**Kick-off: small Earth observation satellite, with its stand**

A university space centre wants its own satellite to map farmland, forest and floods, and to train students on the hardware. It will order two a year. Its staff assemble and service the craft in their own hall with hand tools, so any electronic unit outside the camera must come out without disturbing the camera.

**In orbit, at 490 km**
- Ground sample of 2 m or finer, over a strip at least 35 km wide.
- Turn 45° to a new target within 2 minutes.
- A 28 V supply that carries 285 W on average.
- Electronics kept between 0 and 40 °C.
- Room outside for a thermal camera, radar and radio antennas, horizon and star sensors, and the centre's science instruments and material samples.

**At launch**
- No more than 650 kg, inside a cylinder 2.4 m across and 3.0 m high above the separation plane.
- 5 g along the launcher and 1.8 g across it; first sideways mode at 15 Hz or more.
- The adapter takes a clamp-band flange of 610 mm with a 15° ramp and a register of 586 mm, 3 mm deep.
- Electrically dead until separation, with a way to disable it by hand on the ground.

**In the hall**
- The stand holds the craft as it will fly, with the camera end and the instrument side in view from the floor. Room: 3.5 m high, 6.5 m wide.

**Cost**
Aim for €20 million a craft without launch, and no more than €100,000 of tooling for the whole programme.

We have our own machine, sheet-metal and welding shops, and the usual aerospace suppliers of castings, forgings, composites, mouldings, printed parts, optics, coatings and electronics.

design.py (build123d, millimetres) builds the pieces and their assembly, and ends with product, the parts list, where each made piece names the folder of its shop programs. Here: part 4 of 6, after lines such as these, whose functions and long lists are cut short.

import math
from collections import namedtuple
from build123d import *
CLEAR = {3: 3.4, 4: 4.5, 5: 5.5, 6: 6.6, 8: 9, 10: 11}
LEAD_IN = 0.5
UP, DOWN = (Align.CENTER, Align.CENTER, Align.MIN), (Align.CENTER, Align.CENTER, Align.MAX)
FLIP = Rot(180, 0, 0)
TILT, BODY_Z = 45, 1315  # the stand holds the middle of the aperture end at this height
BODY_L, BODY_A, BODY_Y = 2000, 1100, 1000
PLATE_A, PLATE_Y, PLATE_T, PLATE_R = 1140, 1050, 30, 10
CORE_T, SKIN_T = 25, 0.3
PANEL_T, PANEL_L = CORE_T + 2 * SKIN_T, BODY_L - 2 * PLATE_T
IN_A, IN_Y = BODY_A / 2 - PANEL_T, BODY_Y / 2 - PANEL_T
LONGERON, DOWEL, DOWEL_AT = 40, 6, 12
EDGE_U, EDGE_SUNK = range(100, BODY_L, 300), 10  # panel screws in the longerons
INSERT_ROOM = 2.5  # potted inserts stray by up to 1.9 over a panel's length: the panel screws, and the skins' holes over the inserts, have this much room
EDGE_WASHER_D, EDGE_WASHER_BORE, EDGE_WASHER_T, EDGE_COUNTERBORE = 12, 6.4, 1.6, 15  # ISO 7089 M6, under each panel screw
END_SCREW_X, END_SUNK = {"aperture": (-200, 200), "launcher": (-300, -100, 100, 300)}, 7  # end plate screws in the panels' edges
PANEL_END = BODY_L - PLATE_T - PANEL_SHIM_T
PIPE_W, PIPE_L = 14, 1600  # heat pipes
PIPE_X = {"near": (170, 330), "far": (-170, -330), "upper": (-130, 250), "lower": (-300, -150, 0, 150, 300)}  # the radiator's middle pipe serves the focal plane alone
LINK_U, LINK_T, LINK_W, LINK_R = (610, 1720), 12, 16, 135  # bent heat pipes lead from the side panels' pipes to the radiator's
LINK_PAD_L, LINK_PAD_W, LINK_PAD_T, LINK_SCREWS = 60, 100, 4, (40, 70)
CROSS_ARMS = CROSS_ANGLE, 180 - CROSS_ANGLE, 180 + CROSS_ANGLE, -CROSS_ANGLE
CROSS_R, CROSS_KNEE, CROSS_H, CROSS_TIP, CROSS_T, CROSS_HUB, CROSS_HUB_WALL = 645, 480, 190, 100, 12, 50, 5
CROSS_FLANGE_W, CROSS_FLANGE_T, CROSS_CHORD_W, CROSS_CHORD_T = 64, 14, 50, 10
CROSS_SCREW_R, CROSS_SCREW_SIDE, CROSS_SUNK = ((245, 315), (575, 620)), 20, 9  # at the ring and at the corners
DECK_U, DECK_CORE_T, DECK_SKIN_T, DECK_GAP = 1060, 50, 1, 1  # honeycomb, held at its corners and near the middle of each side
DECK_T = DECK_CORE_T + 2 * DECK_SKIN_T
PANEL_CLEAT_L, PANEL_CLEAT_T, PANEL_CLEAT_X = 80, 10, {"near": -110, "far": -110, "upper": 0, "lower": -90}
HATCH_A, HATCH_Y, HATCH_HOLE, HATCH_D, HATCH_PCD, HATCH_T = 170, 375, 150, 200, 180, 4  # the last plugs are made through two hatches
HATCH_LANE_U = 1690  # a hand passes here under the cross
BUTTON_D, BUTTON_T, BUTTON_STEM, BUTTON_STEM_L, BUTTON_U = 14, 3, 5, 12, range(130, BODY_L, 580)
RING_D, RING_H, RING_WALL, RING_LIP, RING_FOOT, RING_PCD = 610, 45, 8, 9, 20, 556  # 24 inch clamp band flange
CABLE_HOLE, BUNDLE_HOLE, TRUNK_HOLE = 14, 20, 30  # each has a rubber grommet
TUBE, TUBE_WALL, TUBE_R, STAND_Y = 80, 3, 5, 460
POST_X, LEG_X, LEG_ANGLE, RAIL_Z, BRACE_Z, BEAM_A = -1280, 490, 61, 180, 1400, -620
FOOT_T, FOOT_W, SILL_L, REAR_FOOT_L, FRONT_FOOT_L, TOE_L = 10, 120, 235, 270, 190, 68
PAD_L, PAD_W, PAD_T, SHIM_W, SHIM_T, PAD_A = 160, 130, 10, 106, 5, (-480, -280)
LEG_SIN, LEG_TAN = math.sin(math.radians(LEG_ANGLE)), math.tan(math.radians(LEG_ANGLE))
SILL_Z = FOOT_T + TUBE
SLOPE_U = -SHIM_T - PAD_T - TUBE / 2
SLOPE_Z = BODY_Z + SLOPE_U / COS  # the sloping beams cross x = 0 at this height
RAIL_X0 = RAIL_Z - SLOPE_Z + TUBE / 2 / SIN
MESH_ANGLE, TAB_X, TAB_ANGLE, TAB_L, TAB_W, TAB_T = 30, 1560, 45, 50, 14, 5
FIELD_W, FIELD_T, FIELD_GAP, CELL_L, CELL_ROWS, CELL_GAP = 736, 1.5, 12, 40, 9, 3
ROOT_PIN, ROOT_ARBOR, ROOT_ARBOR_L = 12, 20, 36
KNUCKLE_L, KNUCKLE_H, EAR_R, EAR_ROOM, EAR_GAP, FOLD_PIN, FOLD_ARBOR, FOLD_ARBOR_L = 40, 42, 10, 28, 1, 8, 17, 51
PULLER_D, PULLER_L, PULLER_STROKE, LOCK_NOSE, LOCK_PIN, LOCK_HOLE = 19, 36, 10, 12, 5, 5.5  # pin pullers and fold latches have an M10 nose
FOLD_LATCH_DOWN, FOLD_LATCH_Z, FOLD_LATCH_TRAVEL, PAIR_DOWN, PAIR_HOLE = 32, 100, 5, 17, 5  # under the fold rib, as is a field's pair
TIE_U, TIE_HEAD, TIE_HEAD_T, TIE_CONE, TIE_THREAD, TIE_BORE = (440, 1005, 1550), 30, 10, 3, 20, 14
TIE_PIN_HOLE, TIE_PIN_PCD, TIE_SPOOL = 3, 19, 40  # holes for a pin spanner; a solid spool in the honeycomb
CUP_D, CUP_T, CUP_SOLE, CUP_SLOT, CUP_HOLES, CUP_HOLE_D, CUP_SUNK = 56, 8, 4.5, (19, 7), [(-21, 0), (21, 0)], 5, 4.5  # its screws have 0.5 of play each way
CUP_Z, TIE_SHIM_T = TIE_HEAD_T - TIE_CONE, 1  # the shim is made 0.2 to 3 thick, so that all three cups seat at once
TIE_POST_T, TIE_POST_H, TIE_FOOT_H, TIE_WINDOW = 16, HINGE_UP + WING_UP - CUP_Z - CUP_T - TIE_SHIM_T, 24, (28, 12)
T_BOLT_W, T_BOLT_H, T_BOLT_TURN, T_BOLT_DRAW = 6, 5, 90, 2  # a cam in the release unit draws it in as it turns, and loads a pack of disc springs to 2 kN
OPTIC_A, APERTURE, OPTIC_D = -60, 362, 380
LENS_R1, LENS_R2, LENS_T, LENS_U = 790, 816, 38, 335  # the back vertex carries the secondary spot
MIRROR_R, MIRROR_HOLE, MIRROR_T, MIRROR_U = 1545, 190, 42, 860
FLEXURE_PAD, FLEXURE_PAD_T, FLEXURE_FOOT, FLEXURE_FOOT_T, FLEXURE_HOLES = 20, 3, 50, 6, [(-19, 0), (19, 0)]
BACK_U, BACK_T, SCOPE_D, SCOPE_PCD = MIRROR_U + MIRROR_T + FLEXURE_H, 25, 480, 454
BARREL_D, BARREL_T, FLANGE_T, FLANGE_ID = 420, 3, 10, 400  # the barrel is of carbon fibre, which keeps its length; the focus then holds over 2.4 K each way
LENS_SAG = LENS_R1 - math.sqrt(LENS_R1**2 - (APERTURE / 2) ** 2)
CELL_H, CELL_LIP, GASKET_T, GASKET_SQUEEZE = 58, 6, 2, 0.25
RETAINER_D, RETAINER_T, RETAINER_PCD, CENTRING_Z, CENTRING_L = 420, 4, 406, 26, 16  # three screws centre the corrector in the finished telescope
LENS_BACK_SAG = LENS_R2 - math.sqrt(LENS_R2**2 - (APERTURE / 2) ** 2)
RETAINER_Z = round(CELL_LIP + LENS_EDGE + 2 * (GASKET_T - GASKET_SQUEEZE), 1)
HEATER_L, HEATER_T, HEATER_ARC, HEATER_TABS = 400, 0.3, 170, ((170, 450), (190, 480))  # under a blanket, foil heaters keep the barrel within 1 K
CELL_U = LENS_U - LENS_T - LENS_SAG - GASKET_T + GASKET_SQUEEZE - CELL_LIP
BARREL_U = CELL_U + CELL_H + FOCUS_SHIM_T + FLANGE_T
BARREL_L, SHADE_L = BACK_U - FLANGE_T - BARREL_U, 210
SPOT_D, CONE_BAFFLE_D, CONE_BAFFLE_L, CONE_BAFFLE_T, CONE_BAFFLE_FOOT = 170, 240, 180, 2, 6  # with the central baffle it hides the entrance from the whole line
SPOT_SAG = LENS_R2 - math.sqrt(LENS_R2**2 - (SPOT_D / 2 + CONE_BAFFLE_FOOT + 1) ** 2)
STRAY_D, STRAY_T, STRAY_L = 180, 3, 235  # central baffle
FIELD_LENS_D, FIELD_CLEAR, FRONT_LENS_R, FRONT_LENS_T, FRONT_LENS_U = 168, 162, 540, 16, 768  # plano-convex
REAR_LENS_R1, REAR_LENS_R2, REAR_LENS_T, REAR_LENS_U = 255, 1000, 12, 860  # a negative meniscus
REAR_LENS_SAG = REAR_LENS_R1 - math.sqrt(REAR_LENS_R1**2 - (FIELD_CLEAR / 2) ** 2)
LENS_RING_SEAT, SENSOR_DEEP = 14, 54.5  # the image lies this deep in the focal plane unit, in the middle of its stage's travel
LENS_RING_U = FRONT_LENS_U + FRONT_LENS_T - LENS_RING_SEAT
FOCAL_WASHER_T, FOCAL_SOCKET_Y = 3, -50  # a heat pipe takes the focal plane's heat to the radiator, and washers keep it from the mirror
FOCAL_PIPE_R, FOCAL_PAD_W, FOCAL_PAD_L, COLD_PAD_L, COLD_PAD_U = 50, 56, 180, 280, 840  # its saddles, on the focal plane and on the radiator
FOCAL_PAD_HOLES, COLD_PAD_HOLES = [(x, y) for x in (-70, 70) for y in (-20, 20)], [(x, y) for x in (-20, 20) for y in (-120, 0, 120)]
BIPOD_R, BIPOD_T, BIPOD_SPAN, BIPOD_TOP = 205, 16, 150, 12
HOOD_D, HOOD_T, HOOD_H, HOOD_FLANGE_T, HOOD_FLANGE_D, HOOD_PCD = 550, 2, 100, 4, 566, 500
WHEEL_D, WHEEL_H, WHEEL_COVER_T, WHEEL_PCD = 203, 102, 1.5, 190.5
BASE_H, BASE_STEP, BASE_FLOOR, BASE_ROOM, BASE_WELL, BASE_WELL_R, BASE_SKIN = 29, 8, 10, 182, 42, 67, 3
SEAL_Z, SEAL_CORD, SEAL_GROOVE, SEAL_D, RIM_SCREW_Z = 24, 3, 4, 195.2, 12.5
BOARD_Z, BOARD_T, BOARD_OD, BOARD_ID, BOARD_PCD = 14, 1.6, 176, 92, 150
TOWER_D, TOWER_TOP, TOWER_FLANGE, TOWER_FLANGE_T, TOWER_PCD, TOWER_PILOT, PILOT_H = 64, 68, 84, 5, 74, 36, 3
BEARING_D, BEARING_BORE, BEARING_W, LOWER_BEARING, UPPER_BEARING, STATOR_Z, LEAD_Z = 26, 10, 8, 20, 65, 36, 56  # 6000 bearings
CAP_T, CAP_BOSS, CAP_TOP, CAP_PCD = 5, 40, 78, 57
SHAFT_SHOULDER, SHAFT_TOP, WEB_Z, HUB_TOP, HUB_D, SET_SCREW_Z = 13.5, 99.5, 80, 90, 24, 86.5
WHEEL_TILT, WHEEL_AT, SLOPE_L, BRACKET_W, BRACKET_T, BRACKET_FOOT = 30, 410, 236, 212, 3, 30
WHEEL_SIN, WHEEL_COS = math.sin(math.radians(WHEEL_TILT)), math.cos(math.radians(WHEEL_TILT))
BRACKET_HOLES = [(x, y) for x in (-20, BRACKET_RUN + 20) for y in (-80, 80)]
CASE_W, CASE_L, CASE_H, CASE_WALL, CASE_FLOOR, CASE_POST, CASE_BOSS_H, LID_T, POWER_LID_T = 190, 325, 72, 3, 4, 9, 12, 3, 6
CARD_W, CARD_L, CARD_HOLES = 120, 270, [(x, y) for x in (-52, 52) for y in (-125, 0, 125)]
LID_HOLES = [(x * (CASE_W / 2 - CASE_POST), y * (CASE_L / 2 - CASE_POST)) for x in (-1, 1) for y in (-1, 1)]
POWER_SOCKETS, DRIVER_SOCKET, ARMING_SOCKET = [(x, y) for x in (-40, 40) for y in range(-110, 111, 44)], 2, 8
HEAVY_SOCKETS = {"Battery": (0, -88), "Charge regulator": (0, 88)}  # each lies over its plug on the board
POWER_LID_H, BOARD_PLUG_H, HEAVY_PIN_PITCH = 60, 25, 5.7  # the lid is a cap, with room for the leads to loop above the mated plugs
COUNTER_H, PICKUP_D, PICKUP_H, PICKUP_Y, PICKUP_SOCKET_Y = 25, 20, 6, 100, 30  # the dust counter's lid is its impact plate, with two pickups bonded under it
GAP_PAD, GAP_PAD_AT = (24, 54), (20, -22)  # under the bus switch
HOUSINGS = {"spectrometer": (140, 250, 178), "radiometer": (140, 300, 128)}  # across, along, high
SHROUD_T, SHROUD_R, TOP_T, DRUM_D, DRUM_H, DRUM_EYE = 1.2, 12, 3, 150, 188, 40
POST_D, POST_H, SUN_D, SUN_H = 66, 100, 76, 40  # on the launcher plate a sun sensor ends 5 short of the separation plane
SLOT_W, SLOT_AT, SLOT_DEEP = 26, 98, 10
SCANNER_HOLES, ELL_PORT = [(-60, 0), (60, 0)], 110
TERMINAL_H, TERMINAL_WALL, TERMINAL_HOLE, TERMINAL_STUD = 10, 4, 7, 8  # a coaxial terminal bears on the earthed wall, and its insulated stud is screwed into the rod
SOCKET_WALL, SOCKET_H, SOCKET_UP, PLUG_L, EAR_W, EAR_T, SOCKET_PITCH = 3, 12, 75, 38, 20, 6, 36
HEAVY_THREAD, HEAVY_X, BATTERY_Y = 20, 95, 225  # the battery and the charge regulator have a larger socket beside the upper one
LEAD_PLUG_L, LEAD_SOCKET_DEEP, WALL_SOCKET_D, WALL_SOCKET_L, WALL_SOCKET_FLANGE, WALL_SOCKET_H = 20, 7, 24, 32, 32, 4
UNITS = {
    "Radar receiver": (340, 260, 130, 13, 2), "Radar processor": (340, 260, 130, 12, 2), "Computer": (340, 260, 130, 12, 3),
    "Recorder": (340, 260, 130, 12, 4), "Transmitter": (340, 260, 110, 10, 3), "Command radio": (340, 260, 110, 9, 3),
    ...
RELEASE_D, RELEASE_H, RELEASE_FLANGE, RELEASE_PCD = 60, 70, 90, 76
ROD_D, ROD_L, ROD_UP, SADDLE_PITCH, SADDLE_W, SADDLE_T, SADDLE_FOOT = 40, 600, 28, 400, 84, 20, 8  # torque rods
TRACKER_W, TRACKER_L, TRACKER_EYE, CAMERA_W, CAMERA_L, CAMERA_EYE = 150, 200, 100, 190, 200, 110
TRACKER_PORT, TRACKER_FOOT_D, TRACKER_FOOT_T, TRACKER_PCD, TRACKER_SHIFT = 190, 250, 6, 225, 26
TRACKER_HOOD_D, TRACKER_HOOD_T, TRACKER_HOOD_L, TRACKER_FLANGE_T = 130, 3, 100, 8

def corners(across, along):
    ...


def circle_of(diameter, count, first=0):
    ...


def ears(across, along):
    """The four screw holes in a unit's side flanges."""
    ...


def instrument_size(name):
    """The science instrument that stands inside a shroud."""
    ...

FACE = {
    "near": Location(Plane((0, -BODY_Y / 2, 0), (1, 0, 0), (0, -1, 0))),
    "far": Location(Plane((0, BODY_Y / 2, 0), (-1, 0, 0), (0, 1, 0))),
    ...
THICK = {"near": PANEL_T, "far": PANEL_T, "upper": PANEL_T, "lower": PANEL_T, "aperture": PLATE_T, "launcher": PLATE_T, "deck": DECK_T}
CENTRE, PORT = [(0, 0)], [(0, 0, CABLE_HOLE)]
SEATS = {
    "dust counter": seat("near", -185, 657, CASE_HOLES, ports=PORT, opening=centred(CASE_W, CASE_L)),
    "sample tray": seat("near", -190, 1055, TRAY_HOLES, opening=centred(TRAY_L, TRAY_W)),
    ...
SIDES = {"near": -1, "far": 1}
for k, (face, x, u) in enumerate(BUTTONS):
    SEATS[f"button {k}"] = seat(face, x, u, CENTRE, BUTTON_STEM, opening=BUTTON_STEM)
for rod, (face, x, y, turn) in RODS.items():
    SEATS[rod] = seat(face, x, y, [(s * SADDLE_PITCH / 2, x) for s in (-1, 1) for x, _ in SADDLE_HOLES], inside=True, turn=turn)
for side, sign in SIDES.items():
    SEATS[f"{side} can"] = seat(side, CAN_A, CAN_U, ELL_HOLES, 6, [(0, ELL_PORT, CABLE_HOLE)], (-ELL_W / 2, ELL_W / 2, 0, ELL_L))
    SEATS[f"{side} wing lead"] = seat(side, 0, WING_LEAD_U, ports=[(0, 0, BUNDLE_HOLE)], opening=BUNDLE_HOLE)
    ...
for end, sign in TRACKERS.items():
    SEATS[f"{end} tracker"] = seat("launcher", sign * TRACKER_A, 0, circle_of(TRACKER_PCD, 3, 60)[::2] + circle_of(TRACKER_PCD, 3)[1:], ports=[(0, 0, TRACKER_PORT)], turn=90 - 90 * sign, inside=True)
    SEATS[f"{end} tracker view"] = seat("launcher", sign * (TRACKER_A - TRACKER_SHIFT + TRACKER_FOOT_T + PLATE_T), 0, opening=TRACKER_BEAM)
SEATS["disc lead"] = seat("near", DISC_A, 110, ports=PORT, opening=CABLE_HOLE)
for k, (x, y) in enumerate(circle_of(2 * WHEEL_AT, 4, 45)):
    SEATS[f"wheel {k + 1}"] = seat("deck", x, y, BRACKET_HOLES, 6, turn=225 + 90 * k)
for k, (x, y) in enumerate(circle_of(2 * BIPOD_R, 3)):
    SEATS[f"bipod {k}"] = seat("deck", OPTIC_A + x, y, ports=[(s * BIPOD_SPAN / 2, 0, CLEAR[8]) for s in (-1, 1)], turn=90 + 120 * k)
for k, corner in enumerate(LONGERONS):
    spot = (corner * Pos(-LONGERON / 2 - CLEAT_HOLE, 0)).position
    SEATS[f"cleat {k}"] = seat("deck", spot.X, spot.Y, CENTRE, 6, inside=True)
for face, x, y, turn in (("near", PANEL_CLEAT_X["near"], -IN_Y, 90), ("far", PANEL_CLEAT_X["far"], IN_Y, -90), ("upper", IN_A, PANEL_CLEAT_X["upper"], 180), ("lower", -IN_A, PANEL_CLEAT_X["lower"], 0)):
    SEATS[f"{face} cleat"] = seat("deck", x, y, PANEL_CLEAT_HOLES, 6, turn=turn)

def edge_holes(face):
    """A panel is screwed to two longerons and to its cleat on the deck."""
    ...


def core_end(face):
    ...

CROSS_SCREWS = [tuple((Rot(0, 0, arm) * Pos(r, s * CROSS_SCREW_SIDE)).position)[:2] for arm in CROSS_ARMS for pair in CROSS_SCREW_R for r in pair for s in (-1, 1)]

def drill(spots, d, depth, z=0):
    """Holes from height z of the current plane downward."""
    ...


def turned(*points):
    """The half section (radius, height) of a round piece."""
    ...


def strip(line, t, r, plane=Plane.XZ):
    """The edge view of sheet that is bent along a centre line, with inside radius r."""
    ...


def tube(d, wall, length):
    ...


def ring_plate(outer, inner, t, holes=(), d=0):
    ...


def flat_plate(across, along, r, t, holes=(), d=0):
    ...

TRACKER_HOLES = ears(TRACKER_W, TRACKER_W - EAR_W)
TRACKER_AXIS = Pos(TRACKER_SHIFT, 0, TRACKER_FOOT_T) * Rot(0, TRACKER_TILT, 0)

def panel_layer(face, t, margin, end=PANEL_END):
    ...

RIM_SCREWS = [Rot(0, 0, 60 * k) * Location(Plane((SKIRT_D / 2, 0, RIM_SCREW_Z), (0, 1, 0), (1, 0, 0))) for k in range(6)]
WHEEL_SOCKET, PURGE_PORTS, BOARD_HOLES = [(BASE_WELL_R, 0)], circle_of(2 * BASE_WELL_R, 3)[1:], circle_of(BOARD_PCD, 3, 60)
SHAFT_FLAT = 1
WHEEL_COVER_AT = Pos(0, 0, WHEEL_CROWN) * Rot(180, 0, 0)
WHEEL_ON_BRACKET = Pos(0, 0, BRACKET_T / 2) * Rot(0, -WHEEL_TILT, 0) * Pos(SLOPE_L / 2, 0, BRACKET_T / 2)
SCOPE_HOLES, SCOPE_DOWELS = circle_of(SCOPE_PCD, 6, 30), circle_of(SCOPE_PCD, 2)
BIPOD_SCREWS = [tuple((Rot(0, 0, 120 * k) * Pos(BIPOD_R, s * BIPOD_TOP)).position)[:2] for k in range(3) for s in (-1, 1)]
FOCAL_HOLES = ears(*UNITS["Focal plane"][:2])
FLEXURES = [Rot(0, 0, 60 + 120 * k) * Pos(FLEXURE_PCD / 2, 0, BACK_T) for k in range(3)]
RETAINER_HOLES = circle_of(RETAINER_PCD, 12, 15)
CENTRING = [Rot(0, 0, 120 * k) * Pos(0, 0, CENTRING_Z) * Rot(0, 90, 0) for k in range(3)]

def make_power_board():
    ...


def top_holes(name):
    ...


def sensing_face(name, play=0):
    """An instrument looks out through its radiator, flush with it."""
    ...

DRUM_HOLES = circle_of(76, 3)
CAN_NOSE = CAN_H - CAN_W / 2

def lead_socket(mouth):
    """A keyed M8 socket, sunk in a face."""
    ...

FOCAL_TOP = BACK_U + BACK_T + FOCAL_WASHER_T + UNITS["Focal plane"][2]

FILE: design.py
def make_focal_pipe():
    """It lies on the focal plane's back, and runs from there to the lower panel and along that panel's middle pipe."""
    u, wall = FOCAL_TOP + LINK_T / 2, LINK_T / 2 - IN_A
    with BuildPart() as pipe:
        extrude(strip([(OPTIC_A + FOCAL_PAD_L / 2, u), (wall, u), (wall, COLD_PAD_U - COLD_PAD_L / 2)], LINK_T, FOCAL_PIPE_R), amount=LINK_W / 2, both=True)
        with Locations((OPTIC_A, 0, FOCAL_TOP)):
            Box(FOCAL_PAD_L, FOCAL_PAD_W, LINK_PAD_T, align=UP)
            drill(FOCAL_PAD_HOLES, CLEAR[5], LINK_PAD_T, LINK_PAD_T)
        with Locations(Plane((-IN_A, 0, COLD_PAD_U), (0, 1, 0), (1, 0, 0))):
            Box(FOCAL_PAD_W, COLD_PAD_L, LINK_PAD_T, align=UP)
            drill(COLD_PAD_HOLES, CLEAR[5], LINK_PAD_T, LINK_PAD_T)
    return pipe.part


def make_link_pipe():
    """It lies in a corner of the body, x along a side panel and y along the lower one, with a saddle over each heat pipe that it crosses."""
    side, lower, middle = [IN_A + a for a in PIPE_X["near"]], [IN_Y - y for y in PIPE_X["lower"] if y > 0], LINK_T / 2
    with BuildPart() as pipe:
        extrude(strip([(side[-1] + LINK_PAD_L / 2, middle), (middle, middle), (middle, max(lower) + LINK_PAD_L / 2)], LINK_T, LINK_R, Plane.XY), amount=LINK_W / 2, both=True)
        with Locations(*[Plane((x, 0, 0), (1, 0, 0), (0, 1, 0)) for x in side], *[Plane((0, y, 0), (0, 1, 0), (1, 0, 0)) for y in lower]):
            Box(LINK_PAD_L, LINK_PAD_W, LINK_PAD_T, align=UP)
            drill(corners(*LINK_SCREWS), CLEAR[5], LINK_PAD_T, LINK_PAD_T)
    return pipe.part


def make_gap_pad():
    return flat_plate(*GAP_PAD, 2, CASE_BOSS_H - CASE_FLOOR)


def make_sealing_ring():
    return ring_plate(12, 8.2, 1)


def make_tube_plug(bore, head):
    """A vented plastic plug; without a head it is bonded in flush."""
    r = bore / 2 - 0.05
    with BuildPart() as plug:
        revolve(turned((0.5, 0), (0.5, -1.5), (r - 1.5, -1.5), (r - 1.5, -10), (r - 0.5, -10), (r, -9), (r, 0)), Axis.Z)
        if head:
            add(ring_plate(head, 1, 2))
    return plug.part


RACE_D, RACE_R = 15.7, 0.6


def make_bearing_inner_ring():
    with BuildPart() as ring:
        add(ring_plate(RACE_D - RACE_R, BEARING_BORE, BEARING_W))
        with Locations((0, 0, BEARING_W / 2)):
            Torus(RACE_D / 2, RACE_R + 0.03, mode=Mode.SUBTRACT)
    return ring.part


def make_bearing_outer_ring():
    with BuildPart() as ring:
        add(ring_plate(BEARING_D, RACE_D, BEARING_W))
        chamfer(ring.edges().filter_by(GeomType.CIRCLE).group_by(SortBy.RADIUS)[-1], 0.3)
        with Locations((0, 0, BEARING_W / 2)):
            Torus(RACE_D / 2, RACE_R)
    return ring.part


def make_wheel_seal():
    with BuildPart() as ring:
        Torus((SEAL_D + SEAL_CORD) / 2 - 0.1, SEAL_CORD / 2)
    return ring.part


def make_purge_plug():
    with BuildPart() as plug:
        revolve(turned((0, -8), (3.4, -8), (4, -7.4), (4, 0), (6, 0), (6, 3), (0, 3)), Axis.Z)
        with BuildSketch(Plane.XY.offset(3)):
            RegularPolygon(2, 6, major_radius=False)
        extrude(amount=-4, mode=Mode.SUBTRACT)
    return plug.part


def make_fold_bush():
    return tube(FOLD_PIN + 2, 1, 12)


def make_pair_sleeve():
    return tube(PAIR_HOLE + 0.2, 1, TIE_POST_T)


def make_plain_root_bush():
    """As sold, it is 0.05 over its H7 seat."""
    with BuildPart() as bush:
        Cylinder((ROOT_PIN + 2.05) / 2, 10, align=DOWN)
        drill(CENTRE, ROOT_PIN, 10)
    return bush.part


def make_blanket_button():
    with BuildPart() as button:
        Cylinder(BUTTON_D / 2, BUTTON_T, align=UP)
        fillet(button.edges().sort_by(Axis.Z)[-1], BUTTON_T - 1)
        Cylinder(BUTTON_STEM / 2, BUTTON_STEM_L, align=DOWN)
        with BuildSketch(Plane.XY.offset(BUTTON_T)):
            RegularPolygon(1.5, 6, major_radius=False)
        extrude(amount=-2, mode=Mode.SUBTRACT)
    return button.part


def make_core(face):
    """Honeycomb core, bought cut to size with its potted inserts and the channels for its heat pipes."""
    with BuildPart() as core:
        add(panel_layer(face, CORE_T, 0, core_end(face)))
        if face in SIDES:
            drill([(0, u) for u in TIE_U], TIE_SPOOL + 0.2, CORE_T, CORE_T)
        drill(edge_holes(face), 6 + INSERT_ROOM, CORE_T, CORE_T)
        drill(edge_holes(face), EDGE_COUNTERBORE, EDGE_SUNK + EDGE_WASHER_T - SKIN_T, CORE_T)
        with Locations(*[(x, BODY_L / 2) for x in PIPE_X[face]]):
            Box(PIPE_W + 0.4, PIPE_L + 2, CORE_T, align=UP, mode=Mode.SUBTRACT)
        with Locations(*core_edges()):
            drill(CENTRE, 6, 16)
    return core.part


def core_edges():
    return [Pos(x, PLATE_T, CORE_T / 2) * Rot(90, 0, 0) for x in END_SCREW_X["aperture"]]


def make_heat_pipe():
    with BuildPart() as pipe:
        Box(PIPE_W, PIPE_L, CORE_T, align=UP)
        with Locations(Pos(0, 0, CORE_T / 2) * Rot(90, 0, 0)):
            Cylinder(PIPE_W / 2 - 2, PIPE_L - 10, mode=Mode.SUBTRACT)
    return pipe.part


def make_cell_field(bay):
    """Rows of cells on the sunny face, and the diamonds of the mesh on the back."""
    length, skin = bay - 2 * FIELD_GAP, FIELD_T / 3
    count, cords = round(length / CELL_L), math.ceil((length + FIELD_W * math.tan(math.radians(MESH_ANGLE))) / CELL_L / 2)
    with BuildPart() as field:
        Box(length, FIELD_W, FIELD_T, align=UP)
        with Locations((0, 0, FIELD_T - skin)):
            with GridLocations(length / count, 0, count - 1, 1):
                Box(CELL_GAP, FIELD_W, skin, align=UP, mode=Mode.SUBTRACT)
            with GridLocations(0, FIELD_W / CELL_ROWS, 1, CELL_ROWS - 1):
                Box(length, CELL_GAP, skin, align=UP, mode=Mode.SUBTRACT)
        for lean in (-MESH_ANGLE, MESH_ANGLE):
            with GridLocations(CELL_L, 0, 2 * cords + 1, 1):
                Box(CELL_GAP, 2 * FIELD_W, skin, rotation=(0, 0, lean), align=UP, mode=Mode.SUBTRACT)
    return field.part


def sockets(mouths, d=16):
    """Round keyed sockets, threaded inside, with their mouths at these places."""
    with Locations(*mouths):
        Cylinder(d / 2 + SOCKET_WALL, SOCKET_H, align=DOWN)
        drill(CENTRE, d, SOCKET_H - 2)


def unit_sockets(name):
    """The mouths of a unit's sockets: the lower end, the upper end, then those on top."""
    _, along, high, _, count = UNITS[name]
    ends = [Pos(0, s * (along / 2 + SOCKET_H), SOCKET_UP) * Rot(-90 * s, 0, 0) for s in (-1, 1)]
    row = FOCAL_SOCKET_Y if name == "Focal plane" else 0
    return ends + [Pos((k - (count - 1) / 2) * SOCKET_PITCH, row, high + SOCKET_H) for k in range(count)]


def heavy_socket(name):
    return Pos(HEAVY_X, 0) * unit_sockets(name)[1]


def cased_unit(across, along, high, d=5):
    """A stack of milled trays between two flanges."""
    trays = round(high / 30)
    with BuildPart() as unit:
        add(flat_plate(across, along, 4, EAR_T, ears(across, along), CLEAR[d]))
        for k in range(trays):
            with BuildSketch(Plane.XY.offset(k * high / trays + 1.5)):
                RectangleRounded(across - 2 * EAR_W, along, 4)
            extrude(amount=high / trays - 1.5)
        Box(across - 2 * EAR_W - 4, along - 4, high, align=UP)
    return unit.part


def make_unit(name):
    with BuildPart() as unit:
        add(cased_unit(*UNITS[name][:3], 8 if name == "Battery" else 5))
        sockets(unit_sockets(name))
        if name in HEAVY_SOCKETS:
            sockets([heavy_socket(name)], HEAVY_THREAD)
        if name == "Focal plane":  # the slit in front of the filters and the line sensors
            Box(165, 30, SENSOR_DEEP, align=UP, mode=Mode.SUBTRACT)
            drill(FOCAL_PAD_HOLES, 5, 12, UNITS[name][2])
    return unit.part


CAMERA_SOCKET, TRACKER_SOCKET = Pos(0, 0, CAMERA_L + SOCKET_H), Pos(0, 0, TRACKER_L + SOCKET_H)


def camera(across, along, high, eye, socket):
    """It looks along -z, through the plate that it stands on."""
    with BuildPart() as unit:
        add(cased_unit(across, along, high))
        Cylinder(eye / 2 - 2, PLATE_T - 4, align=DOWN)
        with Locations((0, 0, 4 - PLATE_T)):
            Cone(eye / 2 - 6, eye / 5, high / 2, align=UP, mode=Mode.SUBTRACT)
        sockets([socket])
    return unit.part


def make_thermal_camera():
    return camera(CAMERA_W, CAMERA_W - 2 * EAR_W, CAMERA_L, CAMERA_EYE, CAMERA_SOCKET)


def make_star_tracker():
    return camera(TRACKER_W, TRACKER_W - EAR_W, TRACKER_L, TRACKER_EYE, TRACKER_SOCKET)


def make_instrument(name):
    with BuildPart() as unit:
        add(cased_unit(*instrument_size(name)))
        extrude(Pos(0, 0, HOUSINGS[name][2]) * sensing_face(name), amount=TOP_T)
        drill(top_holes(name), 4, 12, HOUSINGS[name][2])
        lead_socket(FLIP)
    return unit.part


def make_gas_analyser():
    with BuildPart() as unit:
        add(ring_plate(DRUM_D - 10, 20, EAR_T, SEATS["drum"].holes, CLEAR[5]))
        Cylinder(DRUM_D / 2 - 25, DRUM_H, align=UP)
        drill(DRUM_HOLES, 4, 12, DRUM_H)
        drill(CENTRE, DRUM_EYE - 6, 30, DRUM_H)
        lead_socket(FLIP)
    return unit.part


COUNTER_SOCKETS = [Pos(0, s * PICKUP_SOCKET_Y, COUNTER_H) for s in (-1, 1)]


def make_dust_counter():
    with BuildPart() as unit:
        add(make_power_board())
        Box(CARD_W - 34, CARD_L - 30, COUNTER_H, align=UP)
        for mouth in (FLIP, *COUNTER_SOCKETS):
            lead_socket(mouth)
    return unit.part


def make_impact_pickup():
    with BuildPart() as pickup:
        Cylinder(PICKUP_D / 2, PICKUP_H, align=UP)
        chamfer(pickup.edges().sort_by(Axis.Z)[-1], LEAD_IN)
    return pickup.part


def make_horizon_scanner():
    with BuildPart() as unit:
        Box(180, 80, CAN_NOSE, align=UP)
        with Locations(Pos(0, 0, CAN_NOSE) * Rot(0, 90, 0)):
            Cylinder(48, 2 * SLOT_AT + SLOT_W + 10)
        with Locations(Rot(180, 0, 0)):
            drill(SCANNER_HOLES, 5, 12)
        lead_socket(FLIP)
    return unit.part


def stud():
    """The M16 thread by which a sensor is screwed in; its lead leaves through it, and gets its plug afterwards."""
    Cylinder(8, 14, align=DOWN)


def make_sun_sensor():
    with BuildPart() as sensor:
        Cylinder(SUN_D / 2, SUN_H, align=UP)
        fillet(sensor.edges().sort_by(Axis.Z)[-1], 26)
        drill(CENTRE, 14, 3, SUN_H)
        stud()
    return sensor.part


def make_navigation_antenna():
    with BuildPart() as antenna:
        Box(80, 70, 100, align=UP)
        fillet(antenna.edges().filter_by(Axis.Z) + antenna.edges().group_by(Axis.Z)[-1], 8)
        stud()
    return antenna.part


RELEASE_SOCKETS = [Pos(0, s * RELEASE_D / 2, SOCKET_UP / 2) * Rot(-90 * s, 0, 0) for s in (-1, 1)]


def make_release_unit():
    with BuildPart() as unit:
        Cylinder(RELEASE_D / 2, RELEASE_H, align=UP)
        chamfer(unit.edges().sort_by(Axis.Z)[-1], 4)
        add(ring_plate(RELEASE_FLANGE, TIE_THREAD, EAR_T, SEATS["near release 0"].holes, CLEAR[5]))
        drill(CENTRE, TIE_THREAD, 16, 16)
        drill(CENTRE, TIE_BORE, 28 + T_BOLT_DRAW, 28 + T_BOLT_DRAW)
        for mouth in RELEASE_SOCKETS:
            lead_socket(mouth)
    return unit.part


def make_release_bolt():
    """The release unit's T-bolt, with the panel's outside at z = 0. Released, its head is lifted and in line with the cup's slot; it passes through the bush."""
    head, d = CUP_Z + CUP_T + T_BOLT_DRAW, TIE_BORE - 0.1
    with BuildPart() as t_bolt:
        with Locations((0, 0, TIE_HEAD_T - 1)):
            Cylinder(d / 2, TIE_HEAD_T + PANEL_T + 26.9, align=DOWN)
        Cylinder(T_BOLT_W / 2, head, align=UP)
        with BuildSketch(Plane.XY.offset(head)):
            SlotOverall(d - 0.1, T_BOLT_W, rotation=90)
        extrude(amount=T_BOLT_H)
        chamfer(t_bolt.edges().group_by(Axis.Z)[-1], 1)
    return t_bolt.part


def make_torque_rod():
    with BuildPart() as rod:
        Cylinder(ROD_D / 2, ROD_L)
        chamfer(rod.edges().filter_by(GeomType.CIRCLE), 2)
    return rod.part


SWITCH_L = 26


def make_separation_switch():
    """The launcher holds its plunger 6 in; let go, it closes."""
    with BuildPart() as body:
        with BuildSketch():
            RegularPolygon(9.5, 6, major_radius=False)
        extrude(amount=5)
        Cylinder(7, SWITCH_L, align=UP)
        Cylinder(8, PLATE_T, align=DOWN)
        Cylinder(4, PLATE_T + RING_H + 6, align=DOWN)
        lead_socket(Pos(0, 0, SWITCH_L))
    return body.part


def make_panel_socket(d=16):
    with BuildPart() as socket:
        Cylinder(d / 2, POWER_LID_T + 2, align=DOWN)
        sockets([Pos(0, 0, SOCKET_H)], d)
    return socket.part


WALL_MOUTHS = Pos(0, 0, WALL_SOCKET_H), Pos(0, 0, -WALL_SOCKET_L) * FLIP  # outside, inside


def make_wall_socket():
    with BuildPart() as socket:
        Cylinder(WALL_SOCKET_FLANGE / 2, WALL_SOCKET_H, align=UP)
        Cylinder(WALL_SOCKET_D / 2, WALL_SOCKET_L, align=DOWN)
        with Locations(*WALL_MOUTHS):
            drill(CENTRE, 16, SOCKET_H - 2)
    return socket.part


def make_lead_plug():
    """It passes through the grommets."""
    with BuildPart() as plug:
        revolve(turned((0, -6), (3.4, -6), (4, -5.4), (4, 0), (5, 0), (5, 12), (3, LEAD_PLUG_L), (0, LEAD_PLUG_L)), Axis.Z)
    return plug.part


def make_harness_plug(d=16):
    r = d / 2
    with BuildPart() as plug:
        revolve(turned((0, -8), (r - 0.8, -8), (r, -7.2), (r, 0), (r + 2.5, 0), (r + 2.5, 12), (r + 1, 13), (r + 1, 26), (r - 2.5, PLUG_L), (0, PLUG_L)), Axis.Z)
    return plug.part


def make_corrector():
    """A meniscus with its back vertex at z = 0, flat lands for the gaskets and the cone baffle, and the secondary mirror as a spot on its back."""
    rim, land, r = APERTURE / 2, SPOT_D / 2 + CONE_BAFFLE_FOOT + 1, OPTIC_D / 2

    def back(x):
        return x, math.sqrt(LENS_R2**2 - x**2) - LENS_R2

    with BuildPart() as lens:
        with BuildSketch(Plane.XZ):
            with BuildLine():
                RadiusArc((0, -LENS_T), (rim, -LENS_T - LENS_SAG), LENS_R1)
                Polyline((rim, -LENS_T - LENS_SAG), (r, -LENS_T - LENS_SAG), (r, -LENS_BACK_SAG), back(rim))
                RadiusArc(back(land), back(rim), LENS_R2)
                Polyline(back(land), (SPOT_D / 2 - 1, -SPOT_SAG), back(SPOT_D / 2 - 1))
                RadiusArc((0, 0), back(SPOT_D / 2 - 1), LENS_R2)
                Line((0, 0), (0, -LENS_T))
            make_face()
        revolve(axis=Axis.Z)
    return lens.part


def make_primary_mirror():
    hole, rim = [(x, math.sqrt(MIRROR_R**2 - x**2) - MIRROR_R) for x in (MIRROR_HOLE / 2, OPTIC_D / 2)]
    with BuildPart() as mirror:
        with BuildSketch(Plane.XZ):
            with BuildLine():
                RadiusArc(hole, rim, MIRROR_R)
                Polyline(rim, (rim[0], MIRROR_T), (hole[0], MIRROR_T), hole)
            make_face()
        revolve(axis=Axis.Z)
    return mirror.part


def make_front_field_lens():
    r = FIELD_LENS_D / 2
    edge = (r, FRONT_LENS_T + math.sqrt(FRONT_LENS_R**2 - r**2) - FRONT_LENS_R)
    with BuildPart() as lens:
        with BuildSketch(Plane.XZ):
            with BuildLine():
                RadiusArc((0, FRONT_LENS_T), edge, FRONT_LENS_R)
                Polyline(edge, (r, 0), (0, 0), (0, FRONT_LENS_T))
            make_face()
        revolve(axis=Axis.Z)
    return lens.part


def make_rear_field_lens():
    """Its front vertex is at z = 0; a flat land round the hollow face sits in the ring."""
    r = FIELD_LENS_D / 2
    land, edge = (FIELD_CLEAR / 2, -REAR_LENS_SAG), (r, REAR_LENS_T + math.sqrt(REAR_LENS_R2**2 - r**2) - REAR_LENS_R2)
    with BuildPart() as lens:
        with BuildSketch(Plane.XZ):
            with BuildLine():
                RadiusArc((0, 0), land, REAR_LENS_R1)
                Polyline(land, (r, -REAR_LENS_SAG), edge)
                RadiusArc((0, REAR_LENS_T), edge, REAR_LENS_R2)
                Line((0, 0), (0, REAR_LENS_T))
            make_face()
        revolve(axis=Axis.Z)
    return lens.part


# ---------------------------------------------------------------- layout: places, joins and order of assembly

CRAFT = Pos(0, 0, BODY_Z) * Rot(0, TILT - 90, 0)
FLOOR = CRAFT.inverse()  # all places are given in the craft's frame
places, bodies = {}, {"craft": []}
joins, joints, stops, springs, drives, cables = [], [], [], [], [], []


def point(at, x=0, y=0, z=0):
    return (at * Pos(x, y, z)).position


def world(p):
    return [round(v, 3) for v in (CRAFT * Pos(p)).position]


def heading(way, at=Pos()):
    return [round(v, 5) for v in (Rot((CRAFT * at).orientation) * Pos(way)).position]


def copy(piece, at, body=None):
    places.setdefault(piece, []).append(CRAFT * at)
    name = f"{piece}-{len(places[piece])}"
    if body:
        bodies.setdefault(body, []).append(name)
    return name


def step(steps, names, at, travel, way=(0, 0, 1)):
    steps.append({"put": names, "from": heading(way, at), "travel": travel})


def fit(steps, piece, at, travel=60, way=(0, 0, 1), body=None):
    """Places a copy, which comes from that way in its own frame."""
    name = copy(piece, at, body)
    step(steps, [name], at, travel, way)
    return name


def group(steps, name, inner, at, travel, way=(0, 0, 1)):
    steps.append({"group": name, "steps": inner})
    step(steps, [f"@{name}"], at, travel, way)


def bolt(steps, d, length, at, spots, z=0, body=None, travel=None):
    """Every screw, set screws too, is set with locking compound."""
    step(steps, [copy(f"Screw M{d}x{length}", at * Pos(x, y, z), body) for x, y in spots], at, travel or length + 5)


def bolt_from_side(steps, d, length, at, spots, z):
    """Screws that are brought in from either side, and then driven."""
    for x, y in spots:
        moves = (0, 0, length + 2), (math.copysign(200, x), 0, 0)
        steps.append({"put": [copy(f"Screw M{d}x{length}", at * Pos(x, y, z))], "path": [heading(move, at) for move in moves]})


def reach_in(steps, names, at, travel):
    """From the open upper side, straight along a side panel."""
    steps.append({"put": names, "path": [heading((0, 0, travel), at), heading((BODY_A + 100, 0, 0))]})


def reach_across(steps, names, at, travel):
    """Along the lower panel, from the near or the far side while that is open."""
    steps.append({"put": names, "path": [heading((0, 0, travel), at), heading((0, math.copysign(BODY_Y / 2, point(at).Y), 0))]})


def bolt_inside(steps, d, length, name, grip):
    at, reach = on(name) * Pos(0, 0, grip), reach_across if SEATS[name].face == "lower" else reach_in
    reach(steps, [copy(f"Screw M{d}x{length}", at * Pos(x, y)) for x, y in SEATS[name].holes], at, length + LONGERON + 5)


def join(how, first, *others):
    joins.extend([first, other, how] for other in others)


def on(name):
    return FACE[SEATS[name].face] * SEATS[name].at


def mount(steps, piece, name, length, grip, travel=60):
    """Screws a piece onto its seat."""
    made = fit(steps, piece, on(name), travel)
    bolt(steps, SEATS[name].thread, length, on(name), SEATS[name].holes, grip)
    return made


def plug(steps, mouth, piece="Harness plug", travel=PLUG_L + 12):
    """Plugs a cable in, and gives the place where the cable leaves the plug."""
    if steps is open_side or steps is open_flanks:
        end_on = abs((point(mouth, z=1) - point(mouth)).Z) > 0.5
        (reach_in if steps is open_side else reach_across)(steps, [copy(piece, mouth)], mouth, 10 if end_on else travel)
    elif steps is through_hatch:
        a, y, u = point(mouth, z=travel)
        moves = (0, 0, HATCH_LANE_U - u), (HATCH_A - a, math.copysign(HATCH_Y, y) - y, 0), (0, 0, BODY_L / 4)
        steps.append({"put": [copy(piece, mouth)], "path": [heading((0, 0, travel), mouth)] + [heading(move) for move in moves]})
    else:
        fit(steps, piece, mouth, 12)
    return mouth * Pos(0, 0, PLUG_L)


def plug_lead(steps, mouth, body=None):
    if steps is open_side:  # it passes in front of the units on its panel
        inward = 0, -math.copysign(BODY_Y / 4, point(mouth).Y), 0
        steps.append({"put": [copy("Lead plug", mouth)], "path": [heading((0, 0, 10), mouth), heading(inward), heading((BODY_A + 100, 0, 0))]})
    else:
        fit(steps, "Lead plug", mouth, 10, body=body)
    return mouth * Pos(0, 0, LEAD_PLUG_L)


def fit_plugged(steps, piece, at, travel=60):
    """An instrument takes the lead that hangs out of the wall, and is then set down over it."""
    inner = []
    name = fit(inner, piece, at)
    plug_lead(inner, at * FLIP)
    group(steps, name.lower(), inner, at, travel)


def fit_terminal(steps, at):
    """An antenna's coaxial terminal is set in place, and then takes the lead."""
    fit(steps, "Coax terminal", at, 35)
    return plug_lead(steps, at * Pos(0, 0, TERMINAL_H))


def fit_puller(steps, joint, at, on_body):
    pair = [copy("Puller body", at, on_body), copy("Puller pin", at, joint)]
    step(steps, pair, at, 25)
    outlets[joint] = plug_lead(steps, at * Pos(0, 0, PULLER_L), on_body)
    joints.append({"name": joint, "type": "slide", "on": on_body, "moves": joint, "at": world(point(at)), "axis": heading((0, 0, 1), at), "range": [0, PULLER_STROKE]})
    drives.append({"joint": joint, "by": pair, "rated": 20, "peak": 20, "speed": 100})


def fit_grommets(steps, face, wall):
    """From inside; cables that go on in the open have a cord grip."""
    floors = {"dust counter": CASE_FLOOR, "cover lock lead": HOOD_FLANGE_T}  # these grommets line a second wall too
    for name, s in SEATS.items():
        for x, y, d in s.ports:
            if s.face == face and d in (CABLE_HOLE, BUNDLE_HOLE, TRUNK_HOLE):
                piece = f"Grommet {d}x{THICK[face] + floors.get(name, 0):.0f}"
                piece = "Sensor cord grip" if name.endswith("can") else "Wing cord grip" if name.endswith("wing lead") else piece
                join("press", fit(steps, piece, on(name) * Pos(x, y, -THICK[face]) * FLIP, THICK[face] + 15), wall)


outlets = {}
# The lower panel's plugs are made while the near and far sides are open, those of these two while the upper side is open,
# and those that join the upper panel to the rest through the hatches: none lies more than 600 from an opening
open_flanks, open_side, through_hatch, LAST_PLUGS = [], [], [], (("Navigation receiver", 1), ("Accelerometer unit", 1), ("Command radio", 3))


def mount_unit(steps, name, used, plugs):
    at, d = on(name), SEATS[name].thread
    fit(steps, name, at)
    bolt(steps, d, 25 if d == 8 else 16, at, SEATS[name].holes, EAR_T)
    if name in HEAVY_SOCKETS:
        outlets[f"{name} line"] = plug(plugs, at * heavy_socket(name), "Power plug")
    outlets[name] = [plug(through_hatch if (name, k) in LAST_PLUGS else plugs, at * mouth) if k > 1 or k in used else None for k, mouth in enumerate(unit_sockets(name))]

def build_stand():
    """Two welded side frames and four cross tubes; six pads with plastic shims take the craft."""
    steps, frames, pads = [], {}, []

    def along(x, y, z, angle):
        return FLOOR * Pos(x, y, z) * Rot(90, 0, 0) * Rot(0, 0, angle)

    for side, sign in SIDES.items():
        y, sill_x, inner = sign * STAND_Y, POST_X - TUBE / 2, []
        sill = fit(inner, "Stand sill", along(sill_x, y, FOOT_T + TUBE / 2, 0))
        rear = fit(inner, "Rear foot", FLOOR * Pos(sill_x + SILL_L / 2, y), way=(0, 0, -1))
        post = fit(inner, "Stand post", along(POST_X, y, SILL_Z, 90), way=(1, 0, 0))
        slope = fit(inner, "Stand slope", along(SILL_Z - SLOPE_Z, y, SILL_Z, TILT), 100)
        leg = fit(inner, "Stand leg", along(LEG_X, y, FOOT_T, 180 - LEG_ANGLE), 100)
        rail = fit(inner, "Stand rail", along(RAIL_X0, y, RAIL_Z, 0), 100)
        front = fit(inner, "Front foot", FLOOR * Pos(LEG_X - TOE_L / 2, y), way=(0, 0, -1))
        for s in (-1, 1):
            toe = fit(inner, "Foot gusset", along(LEG_X - TUBE / 2 / LEG_SIN, y + s * (TUBE / 2 - TUBE_R - FOOT_T / 2) + FOOT_T / 2, FOOT_T, 0), way=(-1, 0, 0))
            join("weld", toe, front, leg)
        join("weld", sill, rear, post, slope)
        join("weld", leg, slope, rail, front)
        join("weld", rail, slope)
        for name, member in ((f"{side} post", post), (f"{side} pad 0", slope), (f"{side} pad 1", slope)):
            pads.append((on(name), fit(inner, "Stand pad", on(name) * Pos(0, 0, SHIM_T), way=(0, 0, -1))))
            join("weld", member, pads[-1][1])
        frames[side] = inner, (post, slope, slope, leg)
    group(steps, "near frame", frames["near"][0], FLOOR, 100)
    beam = point(CRAFT, BEAM_A, 0, SLOPE_U)
    crossings = ((POST_X, BRACE_Z, 0), (RAIL_Z - SLOPE_Z, RAIL_Z, TILT), (beam.X, beam.Z, TILT), (LEG_X - (RAIL_Z - FOOT_T) / LEG_TAN, RAIL_Z, -LEG_ANGLE))
    for k, (x, z, angle) in enumerate(crossings):
        cross = fit(steps, "Stand cross tube", FLOOR * Pos(x, TUBE / 2 - STAND_Y, z) * Rot(0, -angle, 0) * Rot(0, 0, 90) * Rot(90, 0, 0), way=(1, 0, 0))
        join("weld", cross, frames["near"][1][k], frames["far"][1][k])
    group(steps, "far frame", frames["far"][0], FLOOR, 100, (0, 1, 0))
    for at, plate in pads:
        join("glue", plate, fit(steps, "Stand shim", at, way=(0, 0, -1)))
    return steps, [at for at, _ in pads]


def build_wheel(number):
    """A reaction wheel on its bracket: the motor in a tower, the shaft in two bearings, the flywheel over them, all under a sealed cover."""
    body, foot = f"wheel {number}", on(f"wheel {number}")
    at, steps, shaft_steps = foot * WHEEL_ON_BRACKET, [], []
    fit(steps, "Wheel base", at)
    fit(steps, "Panel socket", at * Pos(*WHEEL_SOCKET[0]) * FLIP)
    for spot in PURGE_PORTS:
        fit(steps, "Sealing ring", at * Pos(*spot) * FLIP)
        fit(steps, "Purge plug", at * Pos(*spot, -1) * FLIP)
    tower = fit(steps, "Wheel tower", at)
    bolt(steps, 4, 10, at, circle_of(TOWER_PCD, 3), BASE_FLOOR + TOWER_FLANGE_T)
    fit(steps, "Wheel board", at * Pos(0, 0, BOARD_Z), 80)
    bolt(steps, 3, 8, at, BOARD_HOLES, BOARD_Z + BOARD_T)

    def bearing(z, way):
        """Pressed on the loose shaft by its inner ring; its outer ring slides into its seat."""
        rings = [copy("Bearing outer ring", at * Pos(0, 0, z)), copy("Bearing inner ring", at * Pos(0, 0, z), body)]
        step(shaft_steps, rings, at, 40, (0, 0, way))
        return rings

    stator = [copy(piece, at * Pos(0, 0, STATOR_Z)) for piece in ("Wheel stator", "Wheel windings", "Wheel motor leads")]
    step(steps, stator, at, 60)
    shaft = fit(shaft_steps, "Wheel shaft", at, body=body)
    rotor = fit(shaft_steps, "Wheel rotor", at * Pos(0, 0, STATOR_Z), 80, body=body)
    lower, upper = bearing(LOWER_BEARING, -1), bearing(UPPER_BEARING, 1)
    group(steps, f"shaft {number}", shaft_steps, at, 80)
    fit(steps, "Wave washer", at * Pos(0, 0, UPPER_BEARING + BEARING_W))
    fit(steps, "Bearing cap", at)
    bolt(steps, 3, 12, at, circle_of(CAP_PCD, 3), TOWER_TOP + CAP_T)
    fit(steps, "Hub spacer", at * Pos(0, 0, UPPER_BEARING + BEARING_W), body=body)
    fit(steps, "Flywheel", at, 80, body=body)
    fit(steps, "Shaft nut", at * Pos(0, 0, HUB_TOP), 12, body=body)
    fit(steps, "Set screw M3x8", at * Pos(BEARING_BORE / 2 - SHAFT_FLAT + 8, 0, SET_SCREW_Z) * Rot(0, 90, 0), 12, body=body)
    fit(steps, "Wheel seal", at * Pos(0, 0, SEAL_Z), 100)
    fit(steps, "Wheel cover", at * WHEEL_COVER_AT, 110, (0, 0, -1))
    for place in RIM_SCREWS:
        bolt(steps, 3, 6, at * place, CENTRE)
    fit(steps, "Wheel bracket", foot, 30, (WHEEL_SIN, 0, -WHEEL_COS))
    bolt(steps, 4, 10, at * FLIP, circle_of(WHEEL_PCD, 6, 30), BRACKET_T)
    outlets[body] = plug(steps, at * Pos(*WHEEL_SOCKET[0], -SOCKET_H) * FLIP)
    join("press", shaft, lower[1], upper[1])
    join("glue", tower, stator[0], lower[0])
    join("glue", shaft, rotor)
    joints.append({"name": body, "type": "hinge", "on": "craft", "moves": body, "at": world(point(at, z=STATOR_Z)), "axis": heading((0, 0, 1), at)})
    drives.append({"joint": body, "by": [stator[0], rotor], "rated": 0.14, "peak": 0.14, "speed": 4297 * 6})
    return steps


def build_telescope():
    steps, at = [], Pos(OPTIC_A, 0)
    back = at * Pos(0, 0, BACK_U)
    plate = fit(steps, "Mirror plate", back)
    for k in range(3):
        leg = back * Rot(0, 0, 120 * k) * Pos(BIPOD_R, 0, BACK_T) * Rot(0, 0, 90) * Rot(90, 0, 0)
        fit(steps, "Bipod", leg, way=(0, 1, 0))
    bolt(steps, 6, 30, back * FLIP, [(x, -y) for x, y in BIPOD_SCREWS], -7)
    flexures = []
    for foot in FLEXURES:
        flexures.append(fit(steps, "Mirror flexure", back * foot * Rot(-90, 0, 0), 40, (0, -1, 0)))
        bolt(steps, 5, 16, back * foot, FLEXURE_HOLES, FLEXURE_FOOT_T)
    join("glue", fit(steps, "Primary mirror", at * Pos(0, 0, MIRROR_U), way=(0, 0, -1)), *flexures)
    relay = []
    ring = fit(relay, "Field lens ring", at * Pos(0, 0, LENS_RING_U))
    join("glue", ring, fit(relay, "Front field lens", at * Pos(0, 0, FRONT_LENS_U + FRONT_LENS_T) * FLIP), fit(relay, "Rear field lens", at * Pos(0, 0, REAR_LENS_U)))
    baffle = fit(relay, "Central baffle", at * Pos(0, 0, BACK_U + BACK_T - STRAY_L), STRAY_L, (0, 0, -1))
    join("glue", baffle, ring, plate)
    group(steps, "field lenses", relay, at, STRAY_L, (0, 0, -1))
    focal = back * Pos(0, 0, BACK_T + FOCAL_WASHER_T)
    step(steps, [copy("Insulating washer", focal * Pos(x, y, -FOCAL_WASHER_T)) for x, y in FOCAL_HOLES], focal, 10)
    fit(steps, "Focal plane", focal)
    bolt(steps, 5, 20, focal, FOCAL_HOLES, EAR_T)
    outlets["Focal plane"] = [None] + [plug(steps, focal * mouth) for mouth in unit_sockets("Focal plane")[1:]]
    fit(steps, "Focal pipe", Pos(), 20)
    bolt(steps, 5, 14, at * Pos(0, 0, FOCAL_TOP), FOCAL_PAD_HOLES, LINK_PAD_T)
    barrel, front, cell = [], [], []
    shell = fit(barrel, "Barrel", at * Pos(0, 0, BARREL_U))
    foils = []
    for turn in (90, 270):
        foil = at * Pos(0, 0, BARREL_U + (BARREL_L - HEATER_L) / 2) * Rot(0, 0, turn - HEATER_ARC / 2)
        foils.append(fit(barrel, "Barrel heater", foil, 250, (*circle_of(2, 1, HEATER_ARC / 2)[0], 0)))
    join("glue", shell, *foils)
    join("glue", fit(barrel, "Barrel blanket", at * Pos(0, 0, BARREL_U), BARREL_L), *foils)
    for end in (at * Pos(0, 0, BARREL_U - FLANGE_T), at * Pos(0, 0, BACK_U) * FLIP):
        flange = fit(barrel, "Barrel flange", end, way=(0, 0, -1))
        join("glue", shell, flange)
        join("press", flange, *[fit(barrel, "Frame dowel", end * Pos(x, y, FLANGE_T) * FLIP, 15) for x, y in SCOPE_DOWELS])
    group(steps, "barrel", barrel, at, 300, (0, 0, -1))
    bolt(steps, 6, 35, back, SCOPE_HOLES, BACK_T)
    fit(steps, "Focus shim", at * Pos(0, 0, CELL_U + CELL_H), 20, (0, 0, -1))
    ring = fit(cell, "Corrector cell", at * Pos(0, 0, CELL_U))
    join("glue", ring, fit(cell, "Corrector gasket", at * Pos(0, 0, CELL_U + CELL_LIP)))
    lens = fit(cell, "Corrector", at * Pos(0, 0, LENS_U))
    gasket = fit(cell, "Corrector gasket", at * Pos(0, 0, CELL_U + RETAINER_Z - GASKET_T))
    join("glue", gasket, fit(cell, "Corrector retainer", at * Pos(0, 0, CELL_U + RETAINER_Z)))
    bolt(cell, 4, 12, at * Pos(0, 0, CELL_U + RETAINER_Z), RETAINER_HOLES, RETAINER_T)
    for way in CENTRING:
        fit(cell, "Centring screw", at * Pos(0, 0, CELL_U) * way * Pos(0, 0, OPTIC_D / 2 + CENTRING_L), 55)
    join("glue", lens, fit(cell, "Cone baffle", at * Pos(0, 0, LENS_U - SPOT_SAG)))
    group(steps, "corrector", cell, at, 200, (0, 0, -1))
    join("weld", fit(front, "Baffle flange", at * Pos(0, 0, CELL_U - FLANGE_T)), fit(front, "Front baffle", at * Pos(0, 0, CELL_U - FLANGE_T - SHADE_L), way=(0, 0, -1)))
    group(steps, "front baffle", front, at, 40, (0, 0, -1))
    bolt(steps, 6, 80, at * Pos(0, 0, CELL_U) * FLIP, SCOPE_HOLES, FLANGE_T)
    return steps


def mount_rod(steps, name):
    inner, at = [], on(name)
    rod = fit(inner, "Torque rod", at * Pos(0, 0, ROD_UP) * Rot(0, 90, 0))
    for s in (-1, 1):
        join("glue", rod, fit(inner, "Rod saddle", at * Pos(s * SADDLE_PITCH / 2, 0) * Rot(0, 0, 90) * Rot(90, 0, 0), 130, (0, 0, s)))
    group(steps, name, inner, at, 60)
    bolt(steps, 5, 16, at, SEATS[name].holes, SADDLE_FOOT)


def build_deck():
    steps, at = [], FACE["deck"]
    under = fit(steps, "Deck skin", at * Pos(0, 0, -DECK_T))
    core = fit(steps, "Deck core", at * Pos(0, 0, DECK_SKIN_T - DECK_T))
    join("glue", core, under, fit(steps, "Deck skin", at * Pos(0, 0, -DECK_SKIN_T)))
    fit_grommets(steps, "deck", core)
    for face in PANEL_CLEAT_X:
        mount(steps, "Panel cleat", f"{face} cleat", 25, PANEL_CLEAT_T)
    mount_rod(steps, "rod a")
    mount_rod(steps, "rod y")
    group(steps, "telescope", build_telescope(), Pos(), 80, (0, 0, -1))
    for k in range(3):
        bolt(steps, 8, 65, on(f"bipod {k}"), [port[:2] for port in SEATS[f"bipod {k}"].ports])
    for number in range(1, 5):
        name = f"wheel {number}"
        group(steps, name, build_wheel(number), Pos(), 60)
        bolt(steps, 6, 16, on(name), BRACKET_HOLES, BRACKET_T)
    return steps


CHAINS = {"near": ("Radar receiver", "Radar processor", "Computer"), "far": ("Recorder", "Transmitter", "Command radio"),
          "upper": ("Science unit", "Navigation receiver"), "lower": ("Heater controller", "Gyro unit", "Charge regulator")}
outer_skins = {}


def build_panel(face):
    """Two skins bonded to the core, its heat pipes, edge member and spools; then the units, while the panel lies flat."""
    steps, at, title = [], FACE[face], face.capitalize()
    inner = fit(steps, f"{title} skin", at * Pos(0, 0, -PANEL_T))
    core = fit(steps, f"{title} core", at * Pos(0, 0, SKIN_T - PANEL_T))
    pipes = [fit(steps, "Heat pipe", at * Pos(x, BODY_L / 2, SKIN_T - PANEL_T)) for x in PIPE_X[face]]
    solids = [fit(steps, "Long edge member" if face in SIDES else "Short edge member", at * Pos(0, PANEL_END, SKIN_T - PANEL_T))]
    solids += [fit(steps, "Tie spool", at * Pos(0, u, SKIN_T - PANEL_T)) for u in TIE_U if face in SIDES]
    outer_skins[face] = fit(steps, f"{title} skin", at * Pos(0, 0, -SKIN_T))
    join("glue", inner, core, *pipes, *solids)
    join("glue", outer_skins[face], core, *solids)
    fit_grommets(steps, face, core)
    for k, name in enumerate(CHAINS[face]):
        mount_unit(steps, name, (0, 1) if k else (1,), {"upper": steps, "lower": open_flanks}.get(face, open_side))
    if face in SIDES:
        fit(steps, "Wall socket", on(f"{face} feeder"), 40)
        outlets[f"{face} feeder"] = plug(open_side, on(f"{face} feeder") * WALL_MOUTHS[1])
        for k in range(len(TIE_U)):
            joint, bush = f"{face} tie {k + 1}", on(f"{face} tie {k}")
            unit = on(f"{face} release {k}")
            pair = [copy("Release unit", unit), copy("Release bolt", bush, joint)]
            step(steps, pair, unit, 55)
            bolt(steps, 5, 16, unit, SEATS[f"{face} release {k}"].holes, EAR_T)
            fit(steps, "Tie bush", bush, 70)
            outlets[joint] = [plug_lead(open_side if TIE_U[k] > DECK_U else steps, unit * mouth) for mouth in RELEASE_SOCKETS[:1 + bool(k)]]
            joints.append({"name": joint, "type": "screw", "on": "craft", "moves": joint, "at": world(point(bush)), "axis": heading((0, 0, -1), bush), "range": [0, T_BOLT_TURN],
                           "pitch": T_BOLT_DRAW * 360 / T_BOLT_TURN})
            drives.append({"joint": joint, "by": pair, "rated": 8, "peak": 8, "speed": 36, "brake": True})
    if face == "upper":
        mount_unit(steps, "Accelerometer unit", (1,), steps)
        fit(steps, "Sun sensor", on("sun sensor"), 20)
        fit(steps, "Navigation antenna", on("navigation antenna"), 20)
        fit_sensor_post(steps, "sensor post")
    if face == "lower":
        mount_rod(steps, "rod u")
        mount_unit(steps, "Battery", (), open_flanks)
        fit(steps, "Wall socket", on("arming"), 40)
        outlets["arming"] = plug(open_flanks, on("arming") * WALL_MOUTHS[1], travel=CASE_H + POWER_LID_H + PLUG_L)
        case, lid = on("power unit"), []
        join("glue", mount(steps, "Instrument case", "power unit", 14, CASE_FLOOR), fit(steps, "Gap pad", case * Pos(*GAP_PAD_AT, CASE_FLOOR), 80))
        fit(steps, "Power board", case * Pos(0, 0, CASE_BOSS_H), 80)
        bolt(steps, 3, 8, case, CARD_HOLES, CASE_BOSS_H + BOARD_T)
        fit(lid, "Power lid", case * Pos(0, 0, CASE_H))
        top = case * Pos(0, 0, CASE_H + POWER_LID_H)
        for x, y in POWER_SOCKETS:
            fit(lid, "Panel socket", top * Pos(x, y), 12)
        for x, y in HEAVY_SOCKETS.values():
            fit(lid, "Power socket", top * Pos(x, y), 12)
        group(steps, "power lid", lid, case, 60)  # its leads are plugged to the board while it is held up
        bolt(steps, 4, 16, case, LID_HOLES, CASE_H + POWER_LID_T)
        outlets["heavy"] = {name: plug(open_flanks, top * Pos(x, y, SOCKET_H), "Power plug") for name, (x, y) in HEAVY_SOCKETS.items()}
        outlets["power"] = [plug(open_flanks, top * Pos(x, y, SOCKET_H)) for x, y in POWER_SOCKETS]
    return steps


def fit_sensor_post(steps, name):
    fit(steps, "Sensor post", on(name), 20)
    fit(steps, "Sun sensor", on(name) * Pos(0, 0, POST_H), 20)


def mount_cross(steps):
    """It is welded in a jig, with fillets of 8 on both sides of each web."""
    inner, under = [], FACE["launcher"] * Pos(0, 0, -PLATE_T - CROSS_FLANGE_T)
    flange, hub = fit(inner, "Cross flange", under), fit(inner, "Cross hub", under * Pos(0, 0, -CROSS_H), way=(0, 0, -1))
    webs = [fit(inner, "Cross web", under * Rot(0, 0, arm) * Rot(90, 0, 0), way=(1, -1, 0)) for arm in CROSS_ARMS]
    chord = fit(inner, "Cross chord", under * Pos(0, 0, -CROSS_H - CROSS_CHORD_T), way=(0, 0, -1))
    for member in (flange, hub, chord):
        join("weld", member, *webs)
    group(steps, "cross", inner, under, 40, (0, 0, -1))
    bolt(steps, 8, 35, FACE["launcher"], CROSS_SCREWS, -CROSS_SUNK)


def mount_tracker(steps, end):
    name, hood = f"{end} tracker", []
    axis = on(name) * TRACKER_AXIS
    foot = fit(hood, "Tracker foot", on(name))
    shade = fit(hood, "Tracker hood", axis * Location(Plane((0, 0, 0), (0, 0, 1), (0, 1, 0))), way=(1, 0, 0))
    join("weld", shade, foot, fit(hood, "Tracker flange", axis * Pos(0, 0, TRACKER_HOOD_L)))
    head = axis * Pos(0, 0, TRACKER_HOOD_L + TRACKER_FLANGE_T)
    fit(hood, "Star tracker", head)
    bolt(hood, 5, 14, head, TRACKER_HOLES, EAR_T)
    outlets[name] = plug(hood, head * TRACKER_SOCKET)
    group(steps, name, hood, on(name), 40)
    bolt(steps, 5, 16, on(name), SEATS[name].holes, TRACKER_FOOT_T)


def close_side(steps, face):
    group(steps, f"{face} panel", build_panel(face), FACE[face], 250)
    step(steps, [copy("Panel washer", FACE[face] * Pos(x, u, -EDGE_SUNK - EDGE_WASHER_T)) for x, u in edge_holes(face)], FACE[face], 20)
    bolt(steps, 6, 25, FACE[face], edge_holes(face), -EDGE_SUNK)
